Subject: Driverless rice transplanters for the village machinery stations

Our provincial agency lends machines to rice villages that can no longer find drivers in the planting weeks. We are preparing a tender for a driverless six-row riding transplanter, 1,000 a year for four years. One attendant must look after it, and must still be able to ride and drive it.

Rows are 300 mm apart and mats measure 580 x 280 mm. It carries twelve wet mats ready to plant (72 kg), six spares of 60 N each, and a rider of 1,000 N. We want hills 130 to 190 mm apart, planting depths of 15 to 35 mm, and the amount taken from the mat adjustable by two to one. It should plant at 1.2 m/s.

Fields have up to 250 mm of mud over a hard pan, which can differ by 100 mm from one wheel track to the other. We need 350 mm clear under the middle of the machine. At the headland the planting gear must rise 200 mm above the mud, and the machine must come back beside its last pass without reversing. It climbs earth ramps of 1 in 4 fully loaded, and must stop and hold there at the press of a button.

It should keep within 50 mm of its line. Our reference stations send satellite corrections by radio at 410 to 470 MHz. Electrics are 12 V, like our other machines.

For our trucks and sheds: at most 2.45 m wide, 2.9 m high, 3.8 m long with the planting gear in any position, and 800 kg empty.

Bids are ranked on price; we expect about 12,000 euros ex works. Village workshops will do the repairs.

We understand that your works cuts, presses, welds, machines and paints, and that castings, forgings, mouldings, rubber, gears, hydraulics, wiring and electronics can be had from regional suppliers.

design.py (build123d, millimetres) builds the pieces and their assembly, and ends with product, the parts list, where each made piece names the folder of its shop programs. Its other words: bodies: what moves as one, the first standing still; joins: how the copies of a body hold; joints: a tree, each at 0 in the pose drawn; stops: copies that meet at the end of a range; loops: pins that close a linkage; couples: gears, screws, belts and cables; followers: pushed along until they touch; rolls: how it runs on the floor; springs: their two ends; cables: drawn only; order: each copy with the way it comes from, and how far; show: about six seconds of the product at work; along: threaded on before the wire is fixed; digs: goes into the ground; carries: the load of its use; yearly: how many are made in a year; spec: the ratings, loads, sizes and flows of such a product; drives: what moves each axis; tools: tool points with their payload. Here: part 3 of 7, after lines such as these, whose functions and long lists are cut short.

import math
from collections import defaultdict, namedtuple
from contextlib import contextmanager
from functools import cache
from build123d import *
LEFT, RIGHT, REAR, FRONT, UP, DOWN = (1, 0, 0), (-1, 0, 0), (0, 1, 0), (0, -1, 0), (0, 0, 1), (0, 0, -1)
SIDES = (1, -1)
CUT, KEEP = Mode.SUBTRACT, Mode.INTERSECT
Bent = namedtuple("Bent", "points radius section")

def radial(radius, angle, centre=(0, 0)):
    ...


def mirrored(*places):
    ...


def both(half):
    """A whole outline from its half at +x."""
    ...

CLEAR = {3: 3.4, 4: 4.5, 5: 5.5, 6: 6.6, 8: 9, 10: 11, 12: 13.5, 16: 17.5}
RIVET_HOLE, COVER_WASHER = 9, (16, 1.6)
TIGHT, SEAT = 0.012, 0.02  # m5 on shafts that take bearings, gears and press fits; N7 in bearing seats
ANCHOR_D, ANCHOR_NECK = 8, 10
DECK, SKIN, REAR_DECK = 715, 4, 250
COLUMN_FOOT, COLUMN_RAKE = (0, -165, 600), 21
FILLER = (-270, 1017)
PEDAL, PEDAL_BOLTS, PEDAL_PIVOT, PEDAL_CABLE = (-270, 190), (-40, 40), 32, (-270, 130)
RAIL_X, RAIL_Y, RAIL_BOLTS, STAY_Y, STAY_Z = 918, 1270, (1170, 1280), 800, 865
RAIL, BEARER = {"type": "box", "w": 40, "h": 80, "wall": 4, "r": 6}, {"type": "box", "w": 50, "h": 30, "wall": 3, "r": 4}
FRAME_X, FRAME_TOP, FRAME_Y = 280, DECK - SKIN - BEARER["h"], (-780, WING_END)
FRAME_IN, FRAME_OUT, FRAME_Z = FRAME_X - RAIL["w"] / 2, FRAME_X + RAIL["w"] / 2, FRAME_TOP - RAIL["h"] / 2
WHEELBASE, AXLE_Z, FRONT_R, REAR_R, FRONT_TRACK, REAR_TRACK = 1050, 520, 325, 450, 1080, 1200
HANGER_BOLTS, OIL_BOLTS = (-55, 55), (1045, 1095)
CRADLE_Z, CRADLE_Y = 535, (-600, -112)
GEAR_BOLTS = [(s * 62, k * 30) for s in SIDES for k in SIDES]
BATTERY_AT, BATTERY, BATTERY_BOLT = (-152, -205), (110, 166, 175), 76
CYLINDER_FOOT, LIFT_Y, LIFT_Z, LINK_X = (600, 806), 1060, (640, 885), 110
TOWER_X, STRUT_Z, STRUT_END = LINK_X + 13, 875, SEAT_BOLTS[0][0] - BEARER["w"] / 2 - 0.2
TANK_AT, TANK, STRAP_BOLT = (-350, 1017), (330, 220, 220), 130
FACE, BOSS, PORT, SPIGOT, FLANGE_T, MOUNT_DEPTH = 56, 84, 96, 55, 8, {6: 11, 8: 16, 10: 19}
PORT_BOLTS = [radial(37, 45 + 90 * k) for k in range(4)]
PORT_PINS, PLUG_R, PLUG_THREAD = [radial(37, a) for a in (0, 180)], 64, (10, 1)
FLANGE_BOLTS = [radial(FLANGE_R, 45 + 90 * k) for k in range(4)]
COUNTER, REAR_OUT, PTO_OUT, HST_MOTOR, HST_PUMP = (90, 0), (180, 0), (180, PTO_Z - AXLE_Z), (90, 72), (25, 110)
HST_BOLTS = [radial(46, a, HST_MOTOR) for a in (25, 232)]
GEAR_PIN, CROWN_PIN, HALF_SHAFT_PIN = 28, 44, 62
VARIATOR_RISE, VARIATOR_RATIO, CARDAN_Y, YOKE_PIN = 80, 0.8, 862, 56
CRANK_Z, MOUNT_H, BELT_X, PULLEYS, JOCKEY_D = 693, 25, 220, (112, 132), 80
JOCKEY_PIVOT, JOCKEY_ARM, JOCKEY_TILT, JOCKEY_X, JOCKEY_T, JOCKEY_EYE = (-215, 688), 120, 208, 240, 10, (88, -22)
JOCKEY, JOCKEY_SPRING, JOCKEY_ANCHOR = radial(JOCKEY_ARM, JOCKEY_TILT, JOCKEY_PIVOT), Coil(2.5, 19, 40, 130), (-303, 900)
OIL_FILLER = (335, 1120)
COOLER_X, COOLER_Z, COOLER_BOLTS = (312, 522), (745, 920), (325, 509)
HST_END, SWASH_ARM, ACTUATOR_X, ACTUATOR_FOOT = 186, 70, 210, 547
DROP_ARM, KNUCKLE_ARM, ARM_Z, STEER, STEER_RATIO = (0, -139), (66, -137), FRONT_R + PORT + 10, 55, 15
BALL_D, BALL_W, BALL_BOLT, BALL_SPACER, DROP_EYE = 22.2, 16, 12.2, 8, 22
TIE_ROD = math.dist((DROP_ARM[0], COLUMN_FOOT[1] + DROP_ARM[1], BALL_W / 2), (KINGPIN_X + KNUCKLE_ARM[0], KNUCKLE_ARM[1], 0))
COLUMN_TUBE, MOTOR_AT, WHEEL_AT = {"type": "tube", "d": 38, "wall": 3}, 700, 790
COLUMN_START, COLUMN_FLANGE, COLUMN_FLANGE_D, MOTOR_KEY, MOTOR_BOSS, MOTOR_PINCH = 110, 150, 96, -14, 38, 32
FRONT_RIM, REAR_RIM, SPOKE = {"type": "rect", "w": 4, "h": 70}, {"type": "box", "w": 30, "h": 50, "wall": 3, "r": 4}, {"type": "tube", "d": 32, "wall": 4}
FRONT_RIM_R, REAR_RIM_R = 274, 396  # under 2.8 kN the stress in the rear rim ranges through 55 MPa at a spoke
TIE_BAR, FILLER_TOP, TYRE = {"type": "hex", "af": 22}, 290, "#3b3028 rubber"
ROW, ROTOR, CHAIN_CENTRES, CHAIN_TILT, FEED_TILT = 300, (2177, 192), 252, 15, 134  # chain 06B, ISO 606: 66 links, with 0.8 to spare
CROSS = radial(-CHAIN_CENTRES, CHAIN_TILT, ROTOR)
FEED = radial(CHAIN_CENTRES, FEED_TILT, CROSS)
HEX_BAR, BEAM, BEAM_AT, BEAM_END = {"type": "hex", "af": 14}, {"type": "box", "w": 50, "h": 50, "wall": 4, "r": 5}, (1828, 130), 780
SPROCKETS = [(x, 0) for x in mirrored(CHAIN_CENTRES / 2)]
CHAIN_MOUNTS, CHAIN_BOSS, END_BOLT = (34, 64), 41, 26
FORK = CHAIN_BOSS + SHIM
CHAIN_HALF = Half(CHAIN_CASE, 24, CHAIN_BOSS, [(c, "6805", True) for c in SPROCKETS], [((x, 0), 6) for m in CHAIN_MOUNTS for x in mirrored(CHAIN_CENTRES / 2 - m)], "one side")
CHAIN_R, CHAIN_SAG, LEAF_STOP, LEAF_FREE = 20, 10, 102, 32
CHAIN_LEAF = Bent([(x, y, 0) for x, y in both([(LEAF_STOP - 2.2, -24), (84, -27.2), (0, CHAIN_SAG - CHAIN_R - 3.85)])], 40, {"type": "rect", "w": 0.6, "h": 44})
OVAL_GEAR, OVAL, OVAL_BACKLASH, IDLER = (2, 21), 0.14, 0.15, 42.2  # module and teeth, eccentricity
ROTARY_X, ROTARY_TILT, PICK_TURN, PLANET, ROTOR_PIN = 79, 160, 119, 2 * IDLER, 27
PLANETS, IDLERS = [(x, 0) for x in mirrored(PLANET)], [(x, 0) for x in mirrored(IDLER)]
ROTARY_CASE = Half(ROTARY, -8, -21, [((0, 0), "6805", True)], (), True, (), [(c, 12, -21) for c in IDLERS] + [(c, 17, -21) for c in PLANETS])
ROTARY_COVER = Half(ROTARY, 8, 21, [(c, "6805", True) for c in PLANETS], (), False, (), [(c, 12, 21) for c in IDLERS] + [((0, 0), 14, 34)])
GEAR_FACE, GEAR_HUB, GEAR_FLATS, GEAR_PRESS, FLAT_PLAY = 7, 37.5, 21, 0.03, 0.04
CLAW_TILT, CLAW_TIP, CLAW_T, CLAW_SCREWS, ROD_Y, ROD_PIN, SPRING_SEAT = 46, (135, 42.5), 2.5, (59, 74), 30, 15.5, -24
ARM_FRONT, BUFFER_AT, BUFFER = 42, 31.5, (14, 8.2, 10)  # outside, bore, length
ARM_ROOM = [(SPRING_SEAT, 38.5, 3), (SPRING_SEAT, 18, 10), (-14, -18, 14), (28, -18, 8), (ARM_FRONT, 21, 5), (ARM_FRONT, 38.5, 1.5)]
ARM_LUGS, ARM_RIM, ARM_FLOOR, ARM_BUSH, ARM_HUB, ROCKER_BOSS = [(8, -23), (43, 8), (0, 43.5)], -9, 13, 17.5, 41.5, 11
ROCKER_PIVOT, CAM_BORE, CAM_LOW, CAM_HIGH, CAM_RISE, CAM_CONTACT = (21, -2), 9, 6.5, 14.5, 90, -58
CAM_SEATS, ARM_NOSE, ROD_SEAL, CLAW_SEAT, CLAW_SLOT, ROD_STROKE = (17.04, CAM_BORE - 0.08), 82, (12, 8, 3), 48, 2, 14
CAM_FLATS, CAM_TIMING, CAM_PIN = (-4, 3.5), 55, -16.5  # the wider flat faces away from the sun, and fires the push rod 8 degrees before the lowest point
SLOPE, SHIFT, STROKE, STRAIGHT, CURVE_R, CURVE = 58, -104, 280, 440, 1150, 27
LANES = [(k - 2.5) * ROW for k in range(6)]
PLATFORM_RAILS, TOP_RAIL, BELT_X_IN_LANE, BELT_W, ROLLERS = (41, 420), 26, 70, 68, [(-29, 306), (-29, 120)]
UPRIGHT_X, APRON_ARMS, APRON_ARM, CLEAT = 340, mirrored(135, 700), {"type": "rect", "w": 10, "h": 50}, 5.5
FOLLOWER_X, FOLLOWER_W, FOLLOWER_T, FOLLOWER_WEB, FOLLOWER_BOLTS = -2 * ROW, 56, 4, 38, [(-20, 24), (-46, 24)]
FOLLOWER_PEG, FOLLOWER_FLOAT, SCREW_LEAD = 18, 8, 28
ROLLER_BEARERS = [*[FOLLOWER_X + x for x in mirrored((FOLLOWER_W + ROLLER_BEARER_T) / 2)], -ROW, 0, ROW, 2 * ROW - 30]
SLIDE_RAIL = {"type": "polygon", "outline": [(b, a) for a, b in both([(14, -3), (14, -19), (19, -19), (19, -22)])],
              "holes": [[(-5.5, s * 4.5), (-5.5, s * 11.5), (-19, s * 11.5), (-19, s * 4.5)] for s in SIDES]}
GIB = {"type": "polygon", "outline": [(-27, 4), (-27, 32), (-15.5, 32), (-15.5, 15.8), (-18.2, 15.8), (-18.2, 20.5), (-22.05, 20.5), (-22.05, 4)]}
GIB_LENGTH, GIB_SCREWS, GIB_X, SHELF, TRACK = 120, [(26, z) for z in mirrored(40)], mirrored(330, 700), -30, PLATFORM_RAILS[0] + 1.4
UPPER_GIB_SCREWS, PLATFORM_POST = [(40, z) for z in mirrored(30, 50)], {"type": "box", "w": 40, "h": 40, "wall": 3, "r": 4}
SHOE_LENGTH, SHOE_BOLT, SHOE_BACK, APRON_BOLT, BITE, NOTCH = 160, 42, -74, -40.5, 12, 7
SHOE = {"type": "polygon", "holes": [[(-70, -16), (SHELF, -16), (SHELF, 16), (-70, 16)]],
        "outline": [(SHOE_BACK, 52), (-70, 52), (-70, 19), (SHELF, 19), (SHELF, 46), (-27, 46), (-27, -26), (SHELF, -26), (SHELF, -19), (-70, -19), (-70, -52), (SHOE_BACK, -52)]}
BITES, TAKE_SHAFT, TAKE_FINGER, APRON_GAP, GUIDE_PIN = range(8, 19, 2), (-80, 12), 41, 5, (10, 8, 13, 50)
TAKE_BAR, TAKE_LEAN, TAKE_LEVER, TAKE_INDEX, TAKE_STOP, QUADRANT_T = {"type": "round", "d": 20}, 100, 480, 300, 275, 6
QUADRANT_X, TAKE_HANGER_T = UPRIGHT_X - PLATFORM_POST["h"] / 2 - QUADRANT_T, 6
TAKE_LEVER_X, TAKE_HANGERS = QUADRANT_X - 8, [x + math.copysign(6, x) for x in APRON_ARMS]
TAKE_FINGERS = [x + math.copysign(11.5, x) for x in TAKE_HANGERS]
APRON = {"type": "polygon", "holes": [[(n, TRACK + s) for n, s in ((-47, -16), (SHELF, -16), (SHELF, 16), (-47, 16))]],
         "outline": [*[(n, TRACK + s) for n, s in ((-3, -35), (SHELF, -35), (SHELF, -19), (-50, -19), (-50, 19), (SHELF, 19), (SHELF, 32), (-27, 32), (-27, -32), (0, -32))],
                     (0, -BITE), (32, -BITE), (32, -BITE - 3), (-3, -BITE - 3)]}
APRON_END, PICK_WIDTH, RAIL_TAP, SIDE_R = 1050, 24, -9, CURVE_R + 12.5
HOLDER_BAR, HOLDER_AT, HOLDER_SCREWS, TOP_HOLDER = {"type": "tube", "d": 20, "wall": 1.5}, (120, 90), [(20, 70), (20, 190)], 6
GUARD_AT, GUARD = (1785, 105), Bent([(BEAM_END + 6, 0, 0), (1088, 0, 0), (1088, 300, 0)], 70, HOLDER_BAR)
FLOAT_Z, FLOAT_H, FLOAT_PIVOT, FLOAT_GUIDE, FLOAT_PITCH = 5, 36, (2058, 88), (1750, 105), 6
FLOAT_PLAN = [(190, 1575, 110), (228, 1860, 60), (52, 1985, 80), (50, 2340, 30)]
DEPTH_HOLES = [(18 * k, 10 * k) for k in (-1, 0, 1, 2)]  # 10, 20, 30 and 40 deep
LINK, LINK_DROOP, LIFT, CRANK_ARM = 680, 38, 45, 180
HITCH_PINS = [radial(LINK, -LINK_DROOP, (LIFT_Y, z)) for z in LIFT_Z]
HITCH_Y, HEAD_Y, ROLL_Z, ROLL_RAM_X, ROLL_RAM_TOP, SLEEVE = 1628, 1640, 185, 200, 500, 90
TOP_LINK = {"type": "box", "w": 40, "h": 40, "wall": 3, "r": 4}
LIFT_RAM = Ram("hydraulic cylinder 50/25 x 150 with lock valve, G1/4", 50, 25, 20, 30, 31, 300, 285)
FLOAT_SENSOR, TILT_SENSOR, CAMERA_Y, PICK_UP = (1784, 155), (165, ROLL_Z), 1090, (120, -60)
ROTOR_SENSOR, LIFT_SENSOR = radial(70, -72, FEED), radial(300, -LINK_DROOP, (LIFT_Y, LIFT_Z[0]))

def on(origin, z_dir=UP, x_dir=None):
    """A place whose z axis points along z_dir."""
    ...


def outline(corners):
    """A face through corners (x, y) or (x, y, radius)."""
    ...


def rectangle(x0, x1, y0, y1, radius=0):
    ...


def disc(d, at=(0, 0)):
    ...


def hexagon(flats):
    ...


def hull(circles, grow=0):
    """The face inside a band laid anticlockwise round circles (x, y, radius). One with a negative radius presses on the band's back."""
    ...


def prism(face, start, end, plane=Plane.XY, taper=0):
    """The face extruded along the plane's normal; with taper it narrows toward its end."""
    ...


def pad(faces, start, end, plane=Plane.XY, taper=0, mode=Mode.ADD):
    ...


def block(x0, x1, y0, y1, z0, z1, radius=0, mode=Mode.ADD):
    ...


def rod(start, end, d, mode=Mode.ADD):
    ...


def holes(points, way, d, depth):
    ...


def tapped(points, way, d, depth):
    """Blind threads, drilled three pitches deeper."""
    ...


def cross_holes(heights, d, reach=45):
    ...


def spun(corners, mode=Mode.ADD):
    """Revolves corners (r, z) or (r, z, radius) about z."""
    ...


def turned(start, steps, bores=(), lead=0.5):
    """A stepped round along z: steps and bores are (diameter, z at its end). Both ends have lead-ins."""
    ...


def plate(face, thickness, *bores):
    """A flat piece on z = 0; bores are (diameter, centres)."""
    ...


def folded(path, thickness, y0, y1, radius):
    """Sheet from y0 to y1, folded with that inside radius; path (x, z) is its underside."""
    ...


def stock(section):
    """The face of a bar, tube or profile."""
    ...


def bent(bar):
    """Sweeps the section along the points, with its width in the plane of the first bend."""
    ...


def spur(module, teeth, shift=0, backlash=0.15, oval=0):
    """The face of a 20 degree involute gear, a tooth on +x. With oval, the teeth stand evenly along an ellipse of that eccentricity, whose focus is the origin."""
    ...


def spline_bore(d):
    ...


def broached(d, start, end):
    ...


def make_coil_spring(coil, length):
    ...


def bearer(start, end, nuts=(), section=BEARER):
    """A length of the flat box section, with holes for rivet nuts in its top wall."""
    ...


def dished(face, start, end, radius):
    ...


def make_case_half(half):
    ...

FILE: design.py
def make_jockey_wheel():
    with BuildPart() as p:
        turned(-12, [(JOCKEY_D + 8, -10), (JOCKEY_D, 10), (JOCKEY_D + 8, 12)], [(17.06, -6.05), (30.06, 6.05), (17.06, 12)])
    return p.part


def make_jockey_stud():
    seat = JOCKEY_X - BELT_X
    with BuildPart() as p:
        turned(-6, [(30, 6), (17, 13), (26, seat), (10, seat + JOCKEY_T + 1)])
    return p.part


def make_jockey_lug():
    """It carries the jockey arm's pivot, and high over it the spring's anchor."""
    (y, z), (top_y, top_z) = JOCKEY_PIVOT, JOCKEY_ANCHOR
    with BuildPart() as p:
        corners = [(y - 30, z - 34, 5), (y + 28, z - 34, 5), (y + 22, z + 55, 80), (top_y + 8, top_z + 14, 8), (top_y - 17, top_z + 6, 8), (y - 30, z + 55, 80)]
        plate(outline(corners), 8, (10, [JOCKEY_PIVOT]), (ANCHOR_D, [JOCKEY_ANCHOR]))
    return p.part


def make_jockey_arm():
    with BuildPart() as p:
        pad(hull([(JOCKEY_EYE[0], 0, 12), (*JOCKEY_EYE, 8)]), 0, JOCKEY_T)
        plate(hull([(0, 0, 17), (JOCKEY_ARM, 0, 14)]), JOCKEY_T, (16, [(0, 0)]), (10, [(JOCKEY_ARM, 0)]), (8, [JOCKEY_EYE]))
    return p.part


def jockey_spring_ends():
    """From under its anchor to the rim of the arm's eye."""
    eye = Vector(JOCKEY_PIVOT) + Vector(JOCKEY_EYE).rotate(Axis.Z, JOCKEY_TILT)
    x = FRAME_IN - 8 - ANCHOR_NECK
    top, low = Vector(x, *JOCKEY_ANCHOR), Vector(x, eye.X, eye.Y)
    way = (low - top).normalized()
    return top + way * ANCHOR_D / 2, low - way * 8


def make_jockey_spring():
    top, low = jockey_spring_ends()
    return make_coil_spring(JOCKEY_SPRING, (low - top).length)


def make_oil_tank():
    with BuildPart() as p:
        block(FRAME_OUT, 490, 1025, 1150, 610, 795, 8)
        block(FRAME_OUT + 5, 485, 1082, 1145, 780, 915, 8)  # set back, so that the lift's pins draw out past it
        for y in range(1040, 1140, 15):
            block(485, 510, y, y + 3, 625, 780)
        pad(disc(40, OIL_FILLER), 860, DECK + REAR_DECK + 4)
        pad(disc(56, OIL_FILLER), DECK + REAR_DECK + 4, DECK + REAR_DECK + 28)
        holes([(FRAME_OUT, y, FRAME_Z) for y in OIL_BOLTS], LEFT, 12, 24)
    return p.part


def make_oil_cooler():
    """In the return line; at 1.8 kW the oil stands 35 K over the air."""
    y, middle = STAY_Y + BEARER["w"] / 2, (sum(COOLER_X) / 2, sum(COOLER_Z) / 2)
    with BuildPart() as p:
        block(*COOLER_X, y + 20, y + 65, *COOLER_Z, 4)
        pad([disc(20, (x, STAY_Z)) for x in COOLER_BOLTS], -y, -y - 22, Plane.XZ)
        pad(disc(168, middle), -y - 65, -y - 95, Plane.XZ)
        pad(disc(80, middle), -y - 95, -y - 125, Plane.XZ)
        tapped([(x, y, STAY_Z) for x in COOLER_BOLTS], REAR, 6, 14)
    return p.part


def make_rail_stay():
    with BuildPart() as p:
        bearer(FRAME_X - 15, RAIL_X - 22)
        cross_holes(COOLER_BOLTS, CLEAR[6])
    return p.part


def make_pedal_base():
    with BuildPart() as p:
        plate(rectangle(-52, 52, -20, 20, 6), SKIN, (CLEAR[6], [(x, 0) for x in PEDAL_BOLTS]))
        block(-22, 22, -20, 20, 0, 50)
        block(-6.1, 6.1, -20, 20, 14, 50, mode=CUT)
        cross_holes([PEDAL_PIVOT], 12.1, 15.1)
    return p.part


def make_brake_pedal():
    with BuildPart() as p:
        pad(hull([(0, 0, 13), (0, 105, 8)]), -6, 6, Plane.YZ)
        rod((-15, 0, 0), (15, 0, 0), 12)
        block(-35, 35, 4, 16, 75, 125, 4)
    return p.part


def make_hydrostatic_unit():
    with BuildPart() as p:
        pad(hull([(*HST_MOTOR, 34), (*HST_PUMP, 44)]), BOSS, HST_END)
        pad(hull([(*HST_BOLTS[0], 9), (*HST_PUMP, 30), (*HST_BOLTS[1], 9)]), BOSS, BOSS + 12)
        pad(disc(41.95, HST_MOTOR), BOSS - 6, BOSS)
        rod((HST_PUMP[0] + 30, HST_PUMP[1] + 18, 150), (HST_PUMP[0] + 135, HST_PUMP[1] + 18, 150), 46)  # auxiliary pump and filter
        holes([(*c, BOSS) for c in HST_BOLTS], UP, CLEAR[8], 12)
        for centre, start, way, length in ((HST_MOTOR, 120, DOWN, 50), (HST_PUMP, 130, UP, 70), (HST_MOTOR, 160, UP, 40)):
            holes([(*centre, start)], way, 20.05, length)
            holes([(*centre, start - 10.1)], UP, 41, 20.2)
    return p.part


def make_motor_shaft():
    with BuildPart() as p:
        turned(18, [(20, 110), (40, 130)])
        cross_holes([GEAR_PIN], 8)
    return p.part


def make_pump_shaft():
    with BuildPart() as p:
        turned(120, [(40, 140), (20, BELT_X + 12)])
        cross_holes([BELT_X - 21], 8)
    return p.part


def make_swash_lever():
    with BuildPart() as p:
        turned(150, [(40, 170), (20, ACTUATOR_X - 8)])
        pad(hull([(0, 0, 16), (0, -SWASH_ARM, 11)]) - disc(8, (0, -SWASH_ARM)), ACTUATOR_X - 18, ACTUATOR_X - 8)
    return p.part


def make_barrel(ram):
    """Along z from its eye, whose pin lies along x."""
    with BuildPart() as p:
        turned(1.7 * ram.eye, [(ram.bore + 10, ram.barrel)], lead=2)
        pad(hull([(0, 0, ram.eye - 2), (0, 1.8 * ram.eye, ram.eye - 4)]), -ram.width / 2, ram.width / 2, Plane.YZ)
        for z in (2.8 * ram.eye, ram.barrel - 20):
            rod((0, 0, z), (-ram.bore / 2 - 16, 0, z), 16)
        holes([(0, 0, 2.8 * ram.eye)], UP, ram.bore, ram.barrel - 2.8 * ram.eye - 20)
        holes([(0, 0, ram.barrel)], DOWN, ram.rod + 0.1, 21)
        cross_holes([0], ram.eye + 0.1)
    return p.part


def make_piston_rod(ram):
    with BuildPart() as p:
        turned(-ram.reach, [(ram.bore - 0.1, 20 - ram.reach), (ram.rod, 2 - ram.eye)])
        pad(hull([(0, 0, 0.8 * ram.head), (0, -ram.eye, ram.rod / 2 - 1)]), -ram.width / 2, ram.width / 2, Plane.YZ)
        cross_holes([0], ram.head + 0.1)
    return p.part


def make_shoulder_screw(d, thread, length, shoulder=16):
    with BuildPart() as p:
        turned(-length, [(thread, 0), (d, shoulder), (1.5 * d, shoulder + 0.7 * d)])
        pad(hexagon(d / 2), shoulder + 2, shoulder + d, mode=CUT)
    return p.part


def make_actuator_lug():
    rise = FRAME_TOP - ACTUATOR_FOOT
    with BuildPart() as p:
        plate(outline(both([(14, -14, 12), (20, rise)])), 8, (8, [(0, 0)]))
    return p.part


def make_battery():
    w, length, h = BATTERY
    with BuildPart() as p:
        block(-w / 2, w / 2, -length / 2, length / 2, 0, h, 8)
        pad([rectangle(8 - w / 2, w / 2 - 8, a, b, 4) for a, b in ((8 - length / 2, -32.6), (-7.4, length / 2 - 8))], h, h + 5)
        pad([disc(14, (s * 30, 55)) for s in SIDES], h, h + 14)
    return p.part


def strap(width, height, bolt):
    """A hat of flat bar over a box."""
    x, top = width / 2 + 1.5, height + 1.5
    return Bent([(a, 0, b) for a, b in both([(bolt + 12, 1.5), (x, 1.5), (x, top)])], 7.5, {"type": "rect", "w": 3, "h": 25})


def make_strap(width, height, bolt):
    with BuildPart() as p:
        bent(strap(width, height, bolt))
        holes([(x, 0, 0) for x in mirrored(bolt)], UP, CLEAR[6], 3)
    return p.part


def tank_body(inset=0):
    w, length, h = TANK[0] / 2 - inset, TANK[1] / 2 - inset, TANK[2]
    with BuildPart() as p:
        for end in (inset, h - inset):
            add(dished(rectangle(-w, w, -length, length, 40 - inset), h / 2, end, 22 - inset))
        neck = outline([(0, h - 20), (42, h - 20), (42, h - inset), (29 - inset, h - inset, 5 + inset), (26.5 - inset, FILLER_TOP - inset, 7 - inset), (0, FILLER_TOP - inset)])
        add(Pos(FILLER[0] - TANK_AT[0], 0) * Solid.revolve(neck.moved(Plane.XZ.location), 360, Axis.Z))
    return p.part


def make_fuel_tank():
    with BuildPart() as p:
        add(tank_body())
        add(tank_body(SKIN), mode=CUT)
        holes([(FILLER[0] - TANK_AT[0], 0, FILLER_TOP)], DOWN, 36, 10)
        holes([(*PICK_UP, TANK[2])], DOWN, 14, 10)
    return p.part


def make_fuel_cap():
    with BuildPart() as p:
        turned(-20, [(35, -9), (39, -SKIN - 0.5), (37.5, 0), (62, 18)])
        holes([(0, 0, -20)], UP, 27, 20)
    return p.part


def make_tank_tray():
    w = TANK[0] / 2 + 0.6
    with BuildPart() as p:
        folded([(-w, 40), (-w, 0), (w, 0), (w, 40)], 3, -141, 141, 4)
        holes([(-40, y, 0) for y in mirrored(STRAP_BOLT)], UP, CLEAR[6], 3)
    return p.part


# ---------------------------------------------------------------- Steering


def make_steering_gear():
    base, rake = CRADLE_Z - COLUMN_FOOT[2], Plane.XY.rotated((-COLUMN_RAKE, 0, 0))
    with BuildPart() as p:
        pad(hull([(*GEAR_BOLTS[k], 12) for k in (0, 2, 3, 1)]), base, base + 16)
        turned(base - 60, [(60, base), (96, 40)], lead=2)
        pad(disc(60), 0, COLUMN_FLANGE, rake)
        pad(disc(COLUMN_FLANGE_D) - [disc(8, c) for c in PORT_BOLTS], COLUMN_FLANGE - 12, COLUMN_FLANGE, rake)
        pad(disc(COLUMN_TUBE["d"] + 0.3), COLUMN_START - 1, COLUMN_FLANGE, rake, mode=CUT)
        pad(disc(32.05), 0, COLUMN_START, rake, mode=CUT)
        pad(disc(45), 7.9, 18.1, rake, mode=CUT)
        holes([(0, 0, 0)], DOWN, 30.05, 130)
        holes([(0, 0, -19.9)], DOWN, 71, 20.2)
        holes([(*c, base) for c in GEAR_BOLTS], UP, 10, 16)
    return p.part


def make_steering_input():
    with BuildPart() as p:
        turned(0.5, [(4, 8), (44, 18), (32, 66)])
        pad([disc(20.1), rectangle(-17, 17, -3.05, 3.05)], 34, 66, mode=CUT)
    return p.part


def make_drop_arm():
    """Its eye stands 8 proud, so that the lower tie rod swings over it."""
    top = ARM_Z + 8 - COLUMN_FOOT[2]
    with BuildPart() as p:
        turned(top - DROP_EYE, [(30, -40), (70, -20), (4, -0.8)])
        pad(hull([(0, 0, 26), (*DROP_ARM, 17)]), top - DROP_EYE, top - 8)
        pad(disc(30, DROP_ARM), top - 8, top)
        holes([(*DROP_ARM, top)], DOWN, BALL_BOLT, DROP_EYE)
    return p.part


def make_steering_arm():
    with BuildPart() as p:
        pad(disc(100), 0, 8)
        plate(hull([(0, 0, 38), (*KNUCKLE_ARM, 20)]), 8, (50.5, [(0, 0)]), (CLEAR[8], PORT_BOLTS), (BALL_BOLT, [KNUCKLE_ARM]))
    return p.part


def make_rod_end():
    with BuildPart() as p:
        rod((-6, 0, 0), (6, 0, 0), 32)
        turned(12, [(11, 22), (12, 54)])
        Sphere(BALL_D / 2 + 0.03, rotation=(0, 90, 0), mode=CUT)
    return p.part


def make_rod_end_ball():
    with BuildPart() as p:
        Sphere(BALL_D / 2)
        pad(disc(30) - disc(12.05), -BALL_W / 2, BALL_W / 2, mode=KEEP)
    return p.part


def make_tie_rod():
    with BuildPart() as p:
        pad(stock(TIE_BAR), 36, TIE_ROD - 36)
        tapped([(0, 0, 36)], UP, 12, 26)
        tapped([(0, 0, TIE_ROD - 36)], DOWN, 12, 26)
    return p.part


def make_column_tube():
    with BuildPart() as p:
        pad(stock(COLUMN_TUBE), COLUMN_START, MOTOR_AT)
        holes([(0, 0, MOTOR_AT + MOTOR_KEY)], LEFT, 8.2, 25)
    return p.part


def make_column_flange():
    with BuildPart() as p:
        plate(disc(COLUMN_FLANGE_D), FLANGE_T, (COLUMN_TUBE["d"] + 0.3, [(0, 0)]), (CLEAR[8], PORT_BOLTS))
    return p.part


def make_steering_motor():
    """Its slit neck clamps the column, and a screw through the column's wall keys it."""
    with BuildPart() as p:
        turned(-28, [(58, 0), (150, 60)], [(COLUMN_TUBE["d"] + 0.1, 0), (32.05, 9.9), (111, 50.1), (32.05, 60)], lead=2)
        block(-22, 22, -88, -70, 8, 34)  # socket
        block(-12, 12, 22, MOTOR_PINCH + 9, -25, -3)
        block(-1, 1, 0, 50, -28, -1, mode=CUT)
        block(-30, 30, 6, 50, -3, -1, mode=CUT)
        rod((24, 0, MOTOR_KEY), (MOTOR_BOSS, 0, MOTOR_KEY), 18)
        holes([(0, 0, MOTOR_KEY)], LEFT, 8, MOTOR_BOSS)
        holes([(0, MOTOR_PINCH, MOTOR_KEY)], RIGHT, 8, 15)
        holes([(0, MOTOR_PINCH, MOTOR_KEY)], LEFT, CLEAR[8], 12)
        holes([(12, MOTOR_PINCH, MOTOR_KEY)], LEFT, 14, 12)
    return p.part


def make_steering_rotor():
    with BuildPart() as p:
        turned(2, [(32, 10), (110, 50), (32, 84)], [(20.05, 84)])
        cross_holes([72], 6)
    return p.part


def make_steering_wheel():
    with BuildPart() as p:
        with Locations((0, 0, 42)):
            Torus(161, 14)
        spun([(0, 0), (16, 0), (16, 20), (45, 24), (45, 46, 10), (0, 46)])
        for a in (0, 90, 180):
            add(Rot(0, 0, a) * prism(outline([(35, -26), (158, -13), (158, 13), (35, 26)]), 33, 43))
        holes([(0, 0, 0)], UP, 20.05, 31)
        cross_holes([12], 6, 17)
    return p.part


# ---------------------------------------------------------------- Wheels


def make_hub(bore, d, start, pilot, end):
    with BuildPart() as p:
        turned(start, [(d, end)], [(bore + 0.06, pilot), (spline_bore(bore), end)], lead=1)
        broached(bore, pilot, end)
    return p.part


def make_wheel_rib():
    with BuildPart() as p:
        plate(outline([(25, 0), (FRONT_RIM_R - 0.05, 0), (FRONT_RIM_R - 0.05, 12), (60, 33, 20), (25, 33)]), 5)
    return p.part


def make_wheel_disc():
    with BuildPart() as p:
        plate(disc(2 * FRONT_RIM_R - 0.4), 4, (50.4, [(0, 0)]), (50, [radial(185, 60 * k) for k in range(6)]))
    return p.part


def make_spoke_plate():
    with BuildPart() as p:
        plate(hull([(*radial(190, 120 * k), 26) for k in range(3)]), 6, (60.4, [(0, 0)]))
    return p.part


def make_rim(section, radius):
    with BuildPart() as p:
        revolve(stock(section).moved(Plane.XZ.location * Pos(radius + section["w"] / 2, 0)), Axis.Z)
    return p.part


def make_front_tyre():
    seat = FRONT_RIM_R + FRONT_RIM["w"] + 0.05
    with BuildPart() as p:
        flank = [(seat, 39), (seat + 14, 39), (seat + 20, 9), (FRONT_R, 6)]
        spun(flank + [(r, -z) for r, z in flank[::-1]])
        lug = outline([(seat + 8, -13), (FRONT_R - 0.5, -9), (FRONT_R - 0.5, 9), (seat + 8, 13)])
        add([Rot(0, 0, 10 * k) * prism(lug, 0, 38 * (-1) ** k, taper=2) for k in range(36)])
    return p.part


def make_rear_tyre():
    seat = REAR_RIM_R + REAR_RIM["w"] + 0.05
    with BuildPart() as p:
        flank = [(seat, 25), (seat + 9, 25), (REAR_R, 9)]
        spun(flank + [(r, -z) for r, z in flank[::-1]])
        paddle = outline([(seat + 1, 0), (REAR_R - 1, 0), (REAR_R - 4, 70, 10), (seat - 50, 70, 20), (seat - 50, 25), (seat + 1, 25)])
        add([Rot(0, 0, 24 * k) * prism(paddle, -9, 9, Plane.XZ) for k in range(15)])
        add([Rot(0, 0, 24 * k + 12) * prism(rectangle(seat + 1, REAR_R - 1, -11, 11), 0, -45, taper=2) for k in range(15)])
    return p.part


# ---------------------------------------------------------------- Lift linkage


def crank_pin():
    return LIFT_Y, LIFT_Z[0] + CRANK_ARM


def make_lower_link():
    pivot, knee = (LIFT_Y, LIFT_Z[0]), radial(130, -LINK_DROOP, (LIFT_Y, LIFT_Z[0]))
    with BuildPart() as p:
        pad(hull([(*pivot, 30), (*knee, 26), (*crank_pin(), 27)]), 0, 12)
        plate(hull([(*pivot, 32), (*HITCH_PINS[0], 24)]), 12, (24, [pivot, HITCH_PINS[0]]), (LIFT_RAM.head, [crank_pin()]), (CLEAR[8], [LIFT_SENSOR]))
    return p.part


def make_bush(bore, d, flange, length):
    with BuildPart() as p:
        turned(-flange, [(d + 6, 0), (d + 0.06, length - flange)], [(bore + 0.08, length - flange)], lead=0.3)
    return p.part


def make_top_link():
    with BuildPart() as p:
        pad(stock(TOP_LINK), -26, LINK + 22)
        cross_holes([0, LINK], 32)
    return p.part


def make_sleeve(d, seat, bore, length, depth):
    with BuildPart() as p:
        turned(0, [(d, length)], [(seat, depth), (bore, length - depth), (seat, length)])
    return p.part


def make_hitch_cheek():
    (y, low), (_, high) = HITCH_PINS
    with BuildPart() as p:
        plate(outline([(y - 30, low - 40, 25), (HITCH_Y, low - 60), (HITCH_Y, high + 30), (y - 30, high + 30, 25)]), 8, (16.2, HITCH_PINS[:1]), (20, HITCH_PINS[1:]))
    return p.part


def make_hitch_plate():
    w, x, z = TOWER_X + 16, ROLL_RAM_X + 16, ROLL_RAM_TOP
    with BuildPart() as p:
        corners = [(-w, 140, 15), (w, 140, 15), (w, z - 16, 10), (x, z - 16, 12), (x, z + 16, 12), (w, z + 30), (-w, z + 30, 15)]
        plate(outline(corners), 10, (60.1, [(0, ROLL_Z)]), (130, [(0, FEED[1] + 10)]), (10, [(ROLL_RAM_X, z)]))
    return p.part


def make_cardan_yoke():
    with BuildPart() as p:
        cardan_fork()
        turned(44, [(30, 84)], [(spline_bore(20), 84)])
        broached(20, 44, 84)
        cross_holes([YOKE_PIN], 6)
    return p.part


def cardan_fork():
    pad([hull([(0, 0, 11), (0, 33, 11)])], -27, 27, Plane.YZ)
    block(-20, 20, -15, 15, -15, 34, mode=CUT)
    pad(disc(30), 36, 45)
    cross_holes([0], 12.05)


def make_cardan_cross():
    with BuildPart() as p:
        block(-9, 9, -9, 9, -9, 9)
        for way in (Vector(LEFT), Vector(REAR)):
            for s in SIDES:
                rod(way * s * 9, way * s * 19.95, 15)
                rod(way * s * 9, way * s * 27, 12)
    return p.part


def make_cardan_tube():
    with BuildPart() as p:
        cardan_fork()
        pad(disc(30), 45, 520)
        pad(hexagon(19.1), 60, 520, mode=CUT)
    return p.part


def make_cardan_slider():
    with BuildPart() as p:
        cardan_fork()
        pad(hexagon(19), 45, 480)
    return p.part


# ---------------------------------------------------------------- Frame of the planting unit


def beam_plate(face, thickness, *bores):
    """A plate in the side view, threaded on the beam."""
    y, z = BEAM_AT
    plate(face - rectangle(y - 25.1, y + 25.1, z - 25.1, z + 25.1, 5), thickness, *bores)


def chain_mounts(tilt):
    return [radial(m, tilt, CROSS) for m in CHAIN_MOUNTS]


def float_guide(pitch):
    return xyz(Vector(FLOAT_PIVOT) + (Vector(FLOAT_GUIDE) - Vector(FLOAT_PIVOT)).rotate(Axis.Z, -pitch))[:2]

def make_carrier_plate():
    pivots = [(FLOAT_PIVOT[0] + y, FLOAT_PIVOT[1] + z) for y, z in DEPTH_HOLES]
    with BuildPart() as p:
        corners = [(1732, 91, 8), (2030, 66, 10), (2068, 69, 10), (2116, 107, 10), (2015, 168, 20), (1738, 168, 8)]
        beam_plate(outline(corners), 5, (CLEAR[6], chain_mounts(CHAIN_TILT)), (CLEAR[8], [FLOAT_SENSOR]), (28, [CROSS]), (8.5, pivots))
        pad(rectangle(FLOAT_GUIDE[0] - 6, FLOAT_GUIDE[0] + 10, float_guide(0)[1] - 4.05, float_guide(FLOAT_PITCH)[1] + 4.05, 4), 0, 5, mode=CUT)
    return p.part


def make_feed_case_bracket():
    bolts = chain_mounts(FEED_TILT)
    with BuildPart() as p:
        beam_plate(hull([(*BEAM_AT, 45), *[(*c, 11) for c in bolts]]), 5, (CLEAR[6], bolts))
    return p.part


def make_head_cheek():
    y, z = FEED
    with BuildPart() as p:
        slot = [(y + 58, z - 20), (y - 20, z - 20, 18), (y - 20, z + 20, 18), (y + 58, z + 20)]
        corners = [(HEAD_Y + 10, 150), (1795, 92, 10), (1868, 92, 10), (1868, 170, 20), (y + 58, z - 56, 20), *slot, (y + 58, z + 58, 14), (HEAD_Y + 10, z + 58)]
        beam_plate(outline(corners), 8, (CLEAR[10], [(y + a, z + b) for a, b in FLANGE_BOLTS]), (70, [(1735, 195)]), (20, [(y, z - PLUG_R)]))
    return p.part


def make_head_plate():
    w, x = BOSS + 16, ROLL_RAM_X + 24
    with BuildPart() as p:
        corners = [(-w, 140, 10), (w, 140), (x, ROLL_Z - 24, 15), (x, ROLL_Z + 22, 15), (w, ROLL_Z + 45, 15), (w, 380, 10), (-w, 380, 10)]
        plate(outline(corners), 10, (40.1, [(0, ROLL_Z)]), (92, [(0, FEED[1])]), (CLEAR[8], [TILT_SENSOR]), (12, [(ROLL_RAM_X, ROLL_Z)]))
    return p.part


def make_roll_pad():
    with BuildPart() as p:
        plate(disc(34), HEAD_Y - HITCH_Y, (10, [(0, 0)]))
    return p.part


def make_end_plate():
    with BuildPart() as p:
        y, z = FEED
        face = hull([(*BEAM_AT, 45), (y + 6, z + END_BOLT, 20), (*GUARD_AT, 18)]) - hull([(y, z, 12.5), (y - 60, z, 12.5)])
        beam_plate(face, 6, (6, [(y, z + k) for k in mirrored(END_BOLT)]), (CLEAR[8], [ROTOR_SENSOR]))
    return p.part


def make_flange_bearing():
    bolts = [(0, k) for k in mirrored(END_BOLT)]
    with BuildPart() as p:
        plate(hull([(*bolts[0], 8), (0, 0, 17), (*bolts[1], 8), (0, 0, 17)]), 8, (20.1, [(0, 0)]), (CLEAR[6], bolts))
    return p.part


def make_bent_bar(bar):
    with BuildPart() as p:
        bent(bar)
    return p.part


def claw_tilt(turn):
    """How far the claw points down when its planet stands at that angle: 29 degrees at the pick and 78 in the soil, which sets the seedling upright."""
    past = math.radians(math.remainder(turn - ROTARY_TILT, 360))
    return CLAW_TILT + math.degrees(past - 2 * math.atan(((1 - OVAL) / (1 + OVAL)) ** 2 * math.tan(past / 2)))


def pick():
    """The platform's frame: x out of its face, y up its slope, z to the left; its origin is where the claw tips pass through its face."""
    tip = Vector(ROTOR) + Vector(CLAW_TIP[0], -CLAW_TIP[1]).rotate(Axis.Z, 180 + claw_tilt(PICK_TURN))
    return on((0, *radial(PLANET, PICK_TURN, (tip.X, tip.Y))), LEFT, (0, *radial(1, 90 - SLOPE)))


def platform_post():
    """Up from the beam, and then along the slope under the shoe. With twelve mats it bears 45 MPa at the end of the stroke."""
    top, foot = point(pick(), SHOE_BACK - PLATFORM_POST["w"] / 2, PLATFORM_RAILS[1] + SHOE_BOLT + 22, 0), (0, BEAM_AT[0], BEAM_AT[1] + 25)
    return Bent([foot, (0, foot[1], top[2] - (foot[1] - top[1]) * math.tan(math.radians(SLOPE))), top], 120, PLATFORM_POST)


def make_platform_post():
    with BuildPart() as p:
        bent(platform_post())
        holes([point(pick(), SHOE_BACK + 1, PLATFORM_RAILS[1] + s, 0) for s in mirrored(SHOE_BOLT)], axis(pick(), RIGHT), CLEAR[6], 50)
    return p.part


def apron_arm():
    """Up from the beam, and then out over the apron's box."""
    top, foot = point(pick(), SHELF - 1, TRACK + 19 + APRON_GAP + APRON_ARM["w"] / 2, 0), (0, BEAM_AT[0], BEAM_AT[1] + 25)
    return Bent([foot, (0, foot[1], top[2] - (top[1] - foot[1]) / math.tan(math.radians(SLOPE))), top], 30, APRON_ARM)


def make_apron_arm():
    with BuildPart() as p:
        bent(apron_arm())
        holes([point(pick(), APRON_BOLT, TRACK, 0)], axis(pick(), REAR), 8, 40)
    return p.part


def gib_screws(n, middle=0, x=0):
    return [(n, middle + k * s, x + z) for k in SIDES for s, z in GIB_SCREWS]


def make_gib(section=GIB, spots=GIB_SCREWS, length=GIB_LENGTH):
    with BuildPart() as p:
        pad(stock(section), -length / 2, length / 2)
        holes([(SHELF, *c) for c in spots], LEFT, 3.8, 20)
    return p.part


def make_apron():
    with BuildPart() as p:
        pad(stock(APRON), -APRON_END, APRON_END)
        add([prism(rectangle(-5, 35, -20, NOTCH), x - PICK_WIDTH / 2, x + PICK_WIDTH / 2) for x in LANES], mode=CUT)
        holes([(APRON_BOLT, TRACK - 20, x) for x in APRON_ARMS], REAR, GUIDE_PIN[0] + 0.5, 40)
        holes([c for x in GIB_X for c in gib_screws(SHELF, TRACK, x)], LEFT, CLEAR[5], 3)
    return p.part


def make_slide_shoe():
    with BuildPart() as p:
        pad(stock(SHOE), -SHOE_LENGTH / 2, SHOE_LENGTH / 2)
        holes([(SHELF, *c) for c in UPPER_GIB_SCREWS], LEFT, CLEAR[5], 3)
        holes([(SHOE_BACK, *c) for c in UPPER_GIB_SCREWS], LEFT, 11, 6)  # for the driver
        holes([(SHOE_BACK, s, 0) for s in mirrored(SHOE_BOLT)], LEFT, CLEAR[6], 6)
    return p.part


def take_angle(bite):
    return round(math.degrees(math.asin((BITE - bite) / TAKE_FINGER)), 1)


def make_take_shaft():
    end = max(TAKE_FINGERS) + 12
    with BuildPart() as p:
        pad(stock(TAKE_BAR), -end, end)
        holes([(0, -15, x) for x in TAKE_FINGERS], REAR, 6, 30)
        holes([(*radial(-15, TAKE_LEAN + 90), TAKE_LEVER_X)], (*radial(1, TAKE_LEAN + 90), 0), 6, 30)
    return p.part


def make_take_hanger():
    top = TRACK + 19 + APRON_GAP - TAKE_SHAFT[1]
    with BuildPart() as p:
        plate(outline(both([(19, -19, 18), (22, top)])), TAKE_HANGER_T, (24, [(0, 0)]))
    return p.part


def make_take_finger():
    nose = (TAKE_FINGER, TRACK - 19 - TAKE_SHAFT[1] - 5, 5)
    with BuildPart() as p:
        pad(disc(36), 0, 12)
        plate(hull([(3, -5, 10), nose]), 12, (20.1, [(0, 0)]))
        holes([(0, -20, 6)], REAR, 6, 40)
    return p.part


def make_take_lever():
    """80 N at its grip lift the loaded platform."""
    with BuildPart() as p:
        pad(hull([(0, 0, 18), (90, 0, 9)]), 0, 12)
        pad(hull([(TAKE_STOP, 0, 11), (TAKE_INDEX, 0, 14)]), 0, 12)
        plate(hull([(0, 0, 12), (TAKE_LEVER, 0, 7)]), 12, (20.1, [(0, 0)]), (6, [(TAKE_STOP, 0)]), (12, [(TAKE_INDEX, 0)]))
        holes([(0, -20, 6)], REAR, 6, 40)
    return p.part


def make_take_quadrant():
    """A hole for each bite, and a slot whose ends stop the lever."""
    angles = [TAKE_LEAN + take_angle(bite) for bite in BITES]
    with BuildPart() as p:
        corners = [(-88, TAKE_STOP - 25, 10), (3, TAKE_STOP - 25, 4), (3, TAKE_INDEX + 14, 4), (-96, TAKE_INDEX + 4, 10)]
        plate(outline(corners), QUADRANT_T, (6.5, [radial(TAKE_INDEX, a) for a in angles]))
        with BuildSketch():
            SlotArc(Edge.make_three_point_arc(*[radial(TAKE_STOP, a) for a in (angles[0] - 0.2, TAKE_LEAN, angles[-1] + 0.2)]), 8)
        extrude(amount=QUADRANT_T, mode=CUT)
    return p.part


def make_plunger_body():
    with BuildPart() as p:
        turned(-12, [(12, 16)], [(6.05, 0), (9.05, 14), (6.05, 16)], lead=0.3)
        pad(hexagon(14) - disc(11), 0, 6)
    return p.part


def make_plunger_pin():
    with BuildPart() as p:
        turned(-19, [(6, 0), (9, 6), (6, 16.2), (14, 24), (25, 34)])
    return p.part


def float_body(inset=0):
    with BuildPart() as p:
        plan = outline(both(FLOAT_PLAN))
        plan = Face(plan.outer_wire().offset_2d(-inset)) if inset else plan
        add([dished(plan, FLOAT_H / 2, end, 13 - inset) for end in (inset, FLOAT_H - inset)])
    return p.part


def float_screws(y):
    return [(0, y + k) for k in (-13, 31)]


def make_float():
    with BuildPart() as p:
        add(float_body())
        add(float_body(SKIN), mode=CUT)
        holes([(*c, FLOAT_H) for y, _ in (FLOAT_PIVOT, FLOAT_GUIDE) for c in float_screws(y)], DOWN, RIVET_HOLE, 6)  # closed rivet nuts, set in sealant, keep it tight
    return p.part


def make_float_pivot_bracket():
    height, w = FLOAT_PIVOT[1] - FLOAT_Z - FLOAT_H, FORK - 0.3
    with BuildPart() as p:
        folded([(-w, height + 11), (-w, 0), (w, 0), (w, height + 11)], 2.5, -26, DEPTH_HOLES[-1][0] + 10, 3)
        holes([(-50, y, height) for y, _ in DEPTH_HOLES], LEFT, 8.5, 100)
        holes([(*c, 0) for c in float_screws(0)], UP, CLEAR[6], 3)
    return p.part


def float_fork():
    x, top = FORK - 0.3 - 1.25, FLOAT_GUIDE[1] - FLOAT_Z - FLOAT_H + 11
    return Bent([(a, 9, b) for a, b in both([(x, top), (x, 1.25)])], 6.25, {"type": "rect", "w": 2.5, "h": 60})


def make_float_guide_bracket():
    with BuildPart() as p:
        bent(float_fork())
        cross_holes([FLOAT_GUIDE[1] - FLOAT_Z - FLOAT_H], 8)
        holes([(*c, 0) for c in float_screws(0)], UP, CLEAR[6], 3)
    return p.part


# ---------------------------------------------------------------- Planting drive


def make_hex_shaft(start, end, pins):
    with BuildPart() as p:
        pad(stock(HEX_BAR), start, end)
        holes([(0, -10, z) for z in pins], REAR, 5, 20)
    return p.part


def make_feed_crown_shaft():
    with BuildPart() as p:
        turned(-106, [(30 + TIGHT, 106)], [(16.5, 74), (20.1, 106)], lead=1)
        cross_holes([CROWN_PIN], 10)
        cross_holes([97], 6)
        holes([(0, -20, -97)], REAR, 5, 40)
    return p.part


def make_sprocket():
    pitch = 9.525 / 2 / math.sin(math.pi / 13)
    with BuildPart() as p:
        gaps = [hull([(*radial(pitch, 360 * k / 13), 3.25), (*radial(pitch + 6, 360 * k / 13), 5.2)]) for k in range(13)]
        pad(disc(43) - gaps, -2.65, 2.65)
        pad(disc(28), -CHAIN_HALF.face, CHAIN_HALF.face)
        pad(hexagon(HEX_BAR["af"] + 0.1), -CHAIN_BOSS, CHAIN_BOSS, mode=CUT)
    return p.part


def make_bearing_sleeve():
    with BuildPart() as p:
        pad(disc(25 + TIGHT) - hexagon(HEX_BAR["af"] + 0.1), CHAIN_HALF.face, CHAIN_BOSS - 0.1)
    return p.part


def make_chain():
    wheels = [*[(*c, CHAIN_R) for c in SPROCKETS], (0, CHAIN_SAG - CHAIN_R - 4 - CHAIN_LEAF.radius, -4 - CHAIN_LEAF.radius)]
    with BuildPart() as p:
        pad(hull(wheels, 4) - hull(wheels, -4), -5.5, 5.5)
        pad(hull(wheels, 1.55), -2.85, 2.85, mode=CUT)
    return p.part


def make_rotary_case():
    with BuildPart() as p:
        add(make_case_half(ROTARY_CASE))
        holes([(x, -15, CAM_PIN) for x, _ in PLANETS], REAR, 4, 30)
    return p.part


def make_rotary_cover():
    with BuildPart() as p:
        add(make_case_half(ROTARY_COVER))
        pad(hexagon(HEX_BAR["af"] + 0.05), 0, 40, mode=CUT)
        holes([(0, -15, ROTOR_PIN)], REAR, 5, 30)
    return p.part


def double_d(play, round_play=None):
    return disc(25 + (round_play or play)) & rectangle(-15, 15, -(GEAR_FLATS + play) / 2, (GEAR_FLATS + play) / 2)


def make_sun_plate(tight=GEAR_PRESS):
    bolts = [radial(m, 180 + CHAIN_TILT - CLAW_TILT) for m in CHAIN_MOUNTS]
    with BuildPart() as p:
        plate(hull([(0, 0, 21), (*bolts[1], 11)]) - double_d(-tight), 5, (CLEAR[6], bolts))
    return p.part


def make_sun_and_planet_gear():
    """The flats of its sleeve carry the torque. The bore leaves room for what hardening moves, and retaining compound fills it."""
    with BuildPart() as p:
        pad(spur(*OVAL_GEAR, 0, OVAL_BACKLASH, OVAL) - Rot(0, 0, CLAW_TILT - ROTARY_TILT) * double_d(FLAT_PLAY, 0.1).faces()[0], -GEAR_FACE, GEAR_FACE)
    return p.part


def make_gear_sleeve():
    with BuildPart() as p:
        turned(-GEAR_FACE, [(25 + TIGHT, GEAR_HUB)], [(17.1, GEAR_HUB)], lead=0.3)
        for start, end in ((-GEAR_FACE, GEAR_FACE), (GEAR_HUB - 8, GEAR_HUB)):
            pad([rectangle(-15, 15, s * GEAR_FLATS / 2, s * 15) for s in SIDES], start, end, mode=CUT)
    return p.part


def make_idler_gear():
    with BuildPart() as p:
        pad(spur(*OVAL_GEAR, 0, OVAL_BACKLASH, OVAL) - disc(12.05), -GEAR_FACE, GEAR_FACE)
    return p.part


def make_cam_shaft():
    shoulder = ROW / 2 - ROTARY_X - ARM_FLOOR + 0.2
    with BuildPart() as p:
        turned(ROTARY_CASE.top, list(zip(CAM_SEATS, (shoulder, shoulder + 8))))
        pad([rectangle(x, 3 * x, -9, 9) for x in CAM_FLATS], shoulder, shoulder + 8, mode=CUT)
        holes([(0, -15, CAM_PIN)], REAR, 4, 30)
    return p.part


def make_cam():
    """It holds the push rod back for three quarters of a turn, and lets it go at its step. Two unequal flats time it, and retaining compound keeps it on."""
    with BuildPart() as p:
        with BuildSketch():
            with BuildLine():
                ThreePointArc((CAM_LOW, 0), radial((CAM_LOW + CAM_HIGH) / 2, CAM_RISE / 2), radial(CAM_HIGH, CAM_RISE))
                ThreePointArc(radial(CAM_HIGH, CAM_RISE), radial(CAM_HIGH, 240), (CAM_HIGH, 0))
                Line((CAM_HIGH, 0), (CAM_LOW, 0))
            make_face()
            add(Rot(0, 0, CAM_TIMING) * (disc(CAM_BORE) & rectangle(CAM_FLATS[0] - FLAT_PLAY / 2, CAM_FLATS[1] + FLAT_PLAY / 2, -9, 9)).faces()[0], mode=CUT)
        extrude(amount=4, both=True)
    return p.part


def make_rocker():
    (x, y), knee = ROCKER_PIVOT, (17, -11.5)
    with BuildPart() as p:
        limbs = [hull([(*radial(CAM_HIGH + 1.52, CAM_CONTACT), 1.5), (*knee, 2.7)]), hull([(*knee, 2.6), (x, y, 4.8)]), hull([(x, y, 4.9), (x, ROD_Y + 2, 3.4)])]
        pad([*limbs, disc(10.4, ROCKER_PIVOT)], -2.5, 2.5)
        pad(disc(5.15, ROCKER_PIVOT), -3, 3, mode=CUT)
    return p.part


def arm_socket(play):
    """It drives on the flats of the gear sleeve and clears its round sides."""
    face = (disc(26 + play) & rectangle(-30, 30, -(GEAR_FLATS + play) / 2, (GEAR_FLATS + play) / 2)).faces()[0]
    return face.fillet_2d(4.5 + play / 2, [v for v in face.vertices() if abs(v.Y) > 1])


def arm_casting(side, extra=0):
    """The hub lies toward side * z, the open side the other way."""
    shell = Face(outline(ARM_ROOM).outer_wire().offset_2d(3))
    with BuildPart() as p:
        for end in (ARM_RIM - extra, ARM_FLOOR + 3):
            pad(shell, 0, side * end, taper=2)
        add([prism(disc(10, c), 0, side * end, taper=2) for c in ARM_LUGS for end in (ARM_RIM - extra, 1)])
        for top, width in ((ROD_Y + 8, 8), (CLAW_TIP[1] - CLAW_T + 0.6, 4)):
            add([prism(rectangle(40, ARM_NOSE, ROD_Y - 8, top, 2), 0, s * width, taper=2) for s in SIDES])
        pad(disc(10, ROCKER_PIVOT), side * ARM_FLOOR, side * (ARM_FLOOR + ROCKER_BOSS), taper=2)
        pad(arm_socket(10), side * ARM_FLOOR, side * (ARM_HUB + extra), taper=1)
        pad(outline(ARM_ROOM), side * (ARM_RIM - extra), side * ARM_FLOOR, taper=2, mode=CUT)
        pad(rectangle(BUFFER_AT - 2.6, BUFFER_AT + 0.4, ROD_Y + 5.1, ROD_Y + 10, 0.8), side * (ARM_FLOOR + 1), -side * 3, taper=2)  # it keeps the buffer against the wall
        add([prism(arm_socket(-0.6), side * (ARM_HUB + extra), side * ARM_BUSH, taper=1.5), prism(disc(16.4), side * ARM_BUSH, side * ARM_FLOOR, taper=3)], mode=CUT)
    return p.part


def make_planting_arm(side):
    seat = CLAW_TIP[1] - CLAW_T
    with BuildPart() as p:
        add(arm_casting(side))
        block(CLAW_SEAT, 100, seat, seat + 5, -20, 20, mode=CUT)
        pad(disc(17.1), side * ARM_FLOOR, side * ARM_HUB, mode=CUT)
        pad(arm_socket(0.05), side * (ARM_HUB - 10), side * ARM_HUB, mode=CUT)
        pad(disc(5, ROCKER_PIVOT), 0, side * (ARM_FLOOR + ROCKER_BOSS), mode=CUT)
        holes([(*c, -12) for c in ARM_LUGS], UP, 4, 24)
        holes([(ARM_NOSE, ROD_Y, 0)], RIGHT, 8.1, 54)
        holes([(ARM_NOSE, ROD_Y, 0)], RIGHT, ROD_SEAL[0], ROD_SEAL[2])
        holes([(x, seat, 0) for x in CLAW_SCREWS], FRONT, 4, seat - ROD_Y)
        holes([(0, -20, side * (ARM_HUB - 4.5))], REAR, 5, 12)
    return p.part


def make_arm_cover():
    with BuildPart() as p:
        rim = Face(outline(ARM_ROOM).outer_wire().offset_2d(2.5))
        plate(rim + [disc(10, c) for c in ARM_LUGS], 1.5, (CLEAR[4], ARM_LUGS))
    return p.part


def make_claw():
    tip = CLAW_TIP[0]
    with BuildPart() as p:
        half = [(7, CLAW_SEAT + CLAW_SLOT, 2), (7, tip - 30), (5.8, tip, 0.8), (3.2, tip, 0.8), (3, tip - 45, 2.5)]
        plate(outline([(x, y, *r) for y, x, *r in both(half)]), CLAW_T)
        pad([hull([(x + k, 0, CLEAR[4] / 2) for k in mirrored(CLAW_SLOT)]) for x in CLAW_SCREWS], 0, CLAW_T, mode=CUT)  # slots take up wear
    return p.part


def make_push_rod():
    with BuildPart() as p:
        turned(-20, [(8, CLAW_TIP[0] - ROD_STROKE - 3), (18, CLAW_TIP[0] - ROD_STROKE)])
        cross_holes([ROD_PIN], 4)
    return p.part


def make_push_spring():
    with BuildPart() as p:
        pad(disc(11) - disc(8.6), 0, ROD_PIN - 2 - SPRING_SEAT - 0.5)
    return p.part


def make_rocker_pin():
    with BuildPart() as p:
        turned(-16, [(5, 0), (8, 2)], lead=0.3)
    return p.part


def make_feed_screw():
    stop = FOLLOWER_X + 2 - STROKE / 2
    with BuildPart() as p:
        turned(-BEAM_END - 14, [(20, stop - 8), (34, stop), (25, stop + STROKE + 43), (30, -378)])
        holes([(0, 0, -378)], DOWN, 16.5, 32)
        holes([(0, -20, -392)], REAR, 5, 40)
    return p.part


def feed_centre():
    return point(pick().inverse(), 0, *FEED)[:2]


def make_follower_block():
    """Its peg pushes the platform only sideways: it slides through the bracket along the slope, and swings about the screw across it."""
    top = FOLLOWER_WEB - FOLLOWER_FLOAT
    with BuildPart() as p:
        block(-20, 20, -21, 21, 2, 45)
        block(-14, 14, 18, top, -12, 45)
        rod((0, top, 0), (0, FOLLOWER_WEB + FOLLOWER_T + FOLLOWER_FLOAT - 1, 0), FOLLOWER_PEG)
        holes([(0, 0, 0)], UP, 25.1, 45)
    return p.part


def follower_bolts():
    return [(n, feed_centre()[1] + FOLLOWER_WEB + s) for n, s in FOLLOWER_BOLTS]


def make_follower_bracket():
    """A channel between two roller bearers. The screw's thrust lies in the plane of its web: 1000 N gives 17 MPa."""
    n, w = feed_centre()[0], FOLLOWER_W / 2
    with BuildPart() as p:
        folded([(-w, 40), (-w, 0), (w, 0), (w, 40)], FOLLOWER_T, round(n) - 22, -6, 4)
        holes([(0, n, 0)], UP, FOLLOWER_PEG + 0.3, FOLLOWER_T)
        holes([(-w, *c) for c in FOLLOWER_BOLTS], LEFT, CLEAR[8], FOLLOWER_W)
    return p.part


# ---------------------------------------------------------------- Seedling platform


def round_curve(angle):
    """A place on the platform's face, so far round its curve."""
    return Pos(-CURVE_R, STRAIGHT) * Rot(0, 0, angle) * Pos(CURVE_R, 0)


def rail_places():
    return [*[Pos(0, s) for s in PLATFORM_RAILS], round_curve(TOP_RAIL)]


def holder_places():
    return Pos(), round_curve(TOP_HOLDER) * Pos(0, -(HOLDER_SCREWS[0][1] + HOLDER_SCREWS[1][1]) / 2)


def along_lane(section):
    """The section (across, out) run up the straight and round the curve."""
    face = section.moved(Plane((0, STRAIGHT, 0), DOWN, FRONT).location)
    add([Solid.extrude(face, (0, -STRAIGHT - 100, 0)), Solid.revolve(face, CURVE + 8, Axis((-CURVE_R, STRAIGHT, 0), UP))])


def lane_front():
    with BuildPart() as p:
        along_lane(rectangle(-300, 300, -3, 400))
    return p.part


def lane_moulding():
    w, end = ROW / 2 - 0.3, round_curve(CURVE).position.Y
    ribs = [c for x in (135, 115, 92, 70, 48, 25, 10) for c in ((x + 1.5, 0), (x + 0.8, 4), (x - 0.8, 4), (x - 1.5, 0))]
    with BuildPart() as p:
        along_lane(outline(both([(w, -3), (w - 0.9, 36), (w - 3.3, 36), (w - 4.2, 0), *ribs])))
        pad(outline([(-200, 8), (50, 13), (50, end - 4), (-200, end + 1)]), -ROW, ROW, mode=KEEP)
        windows = [rectangle(ROLLERS[1][1] - 30, ROLLERS[0][1] + 30, x - BELT_W / 2 - 3, x + BELT_W / 2 + 3, 6) for x in mirrored(BELT_X_IN_LANE)]
        pad(windows, 6, -4, Plane.YZ, 2, CUT)
    return p.part


def make_lane():
    with BuildPart() as p:
        add(lane_moulding())
        for place in rail_places():
            holes([point(place, 1, 0, 0)], axis(place, RIGHT), CLEAR[6], 5)
    return p.part


def make_lane_extension():
    with BuildPart() as p:
        pad(outline(both([(138, -14, 5), (138, 108, 22)])), 0, 3, taper=2)
        pad(outline(both([(137, -13, 4), (137, 107, 21)])), 3, 16, taper=2)
        pad(outline(both([(134, -10, 2), (134, 104, 18)])), 16, 3, taper=2, mode=CUT)
        pad([rectangle(x - 16, x + 16, 28, 90, 6) for x in range(-110, 111, 44)] + [disc(CLEAR[6])], 3, 0, taper=2, mode=CUT)
    return p.part


def make_platform_rail(section=SLIDE_RAIL):
    with BuildPart() as p:
        pad(stock(section), -3 * ROW, 3 * ROW)
        holes([(0, 0, x) for x in LANES], RIGHT, 6, 25)
        holes([(RAIL_TAP, -20, x) for x in ROLLER_BEARERS], REAR, CLEAR[6], 40)
        for s in SIDES:
            tapped([(RAIL_TAP, 0, s * 3 * ROW)], (0, 0, -s), 5, 15)
    return p.part
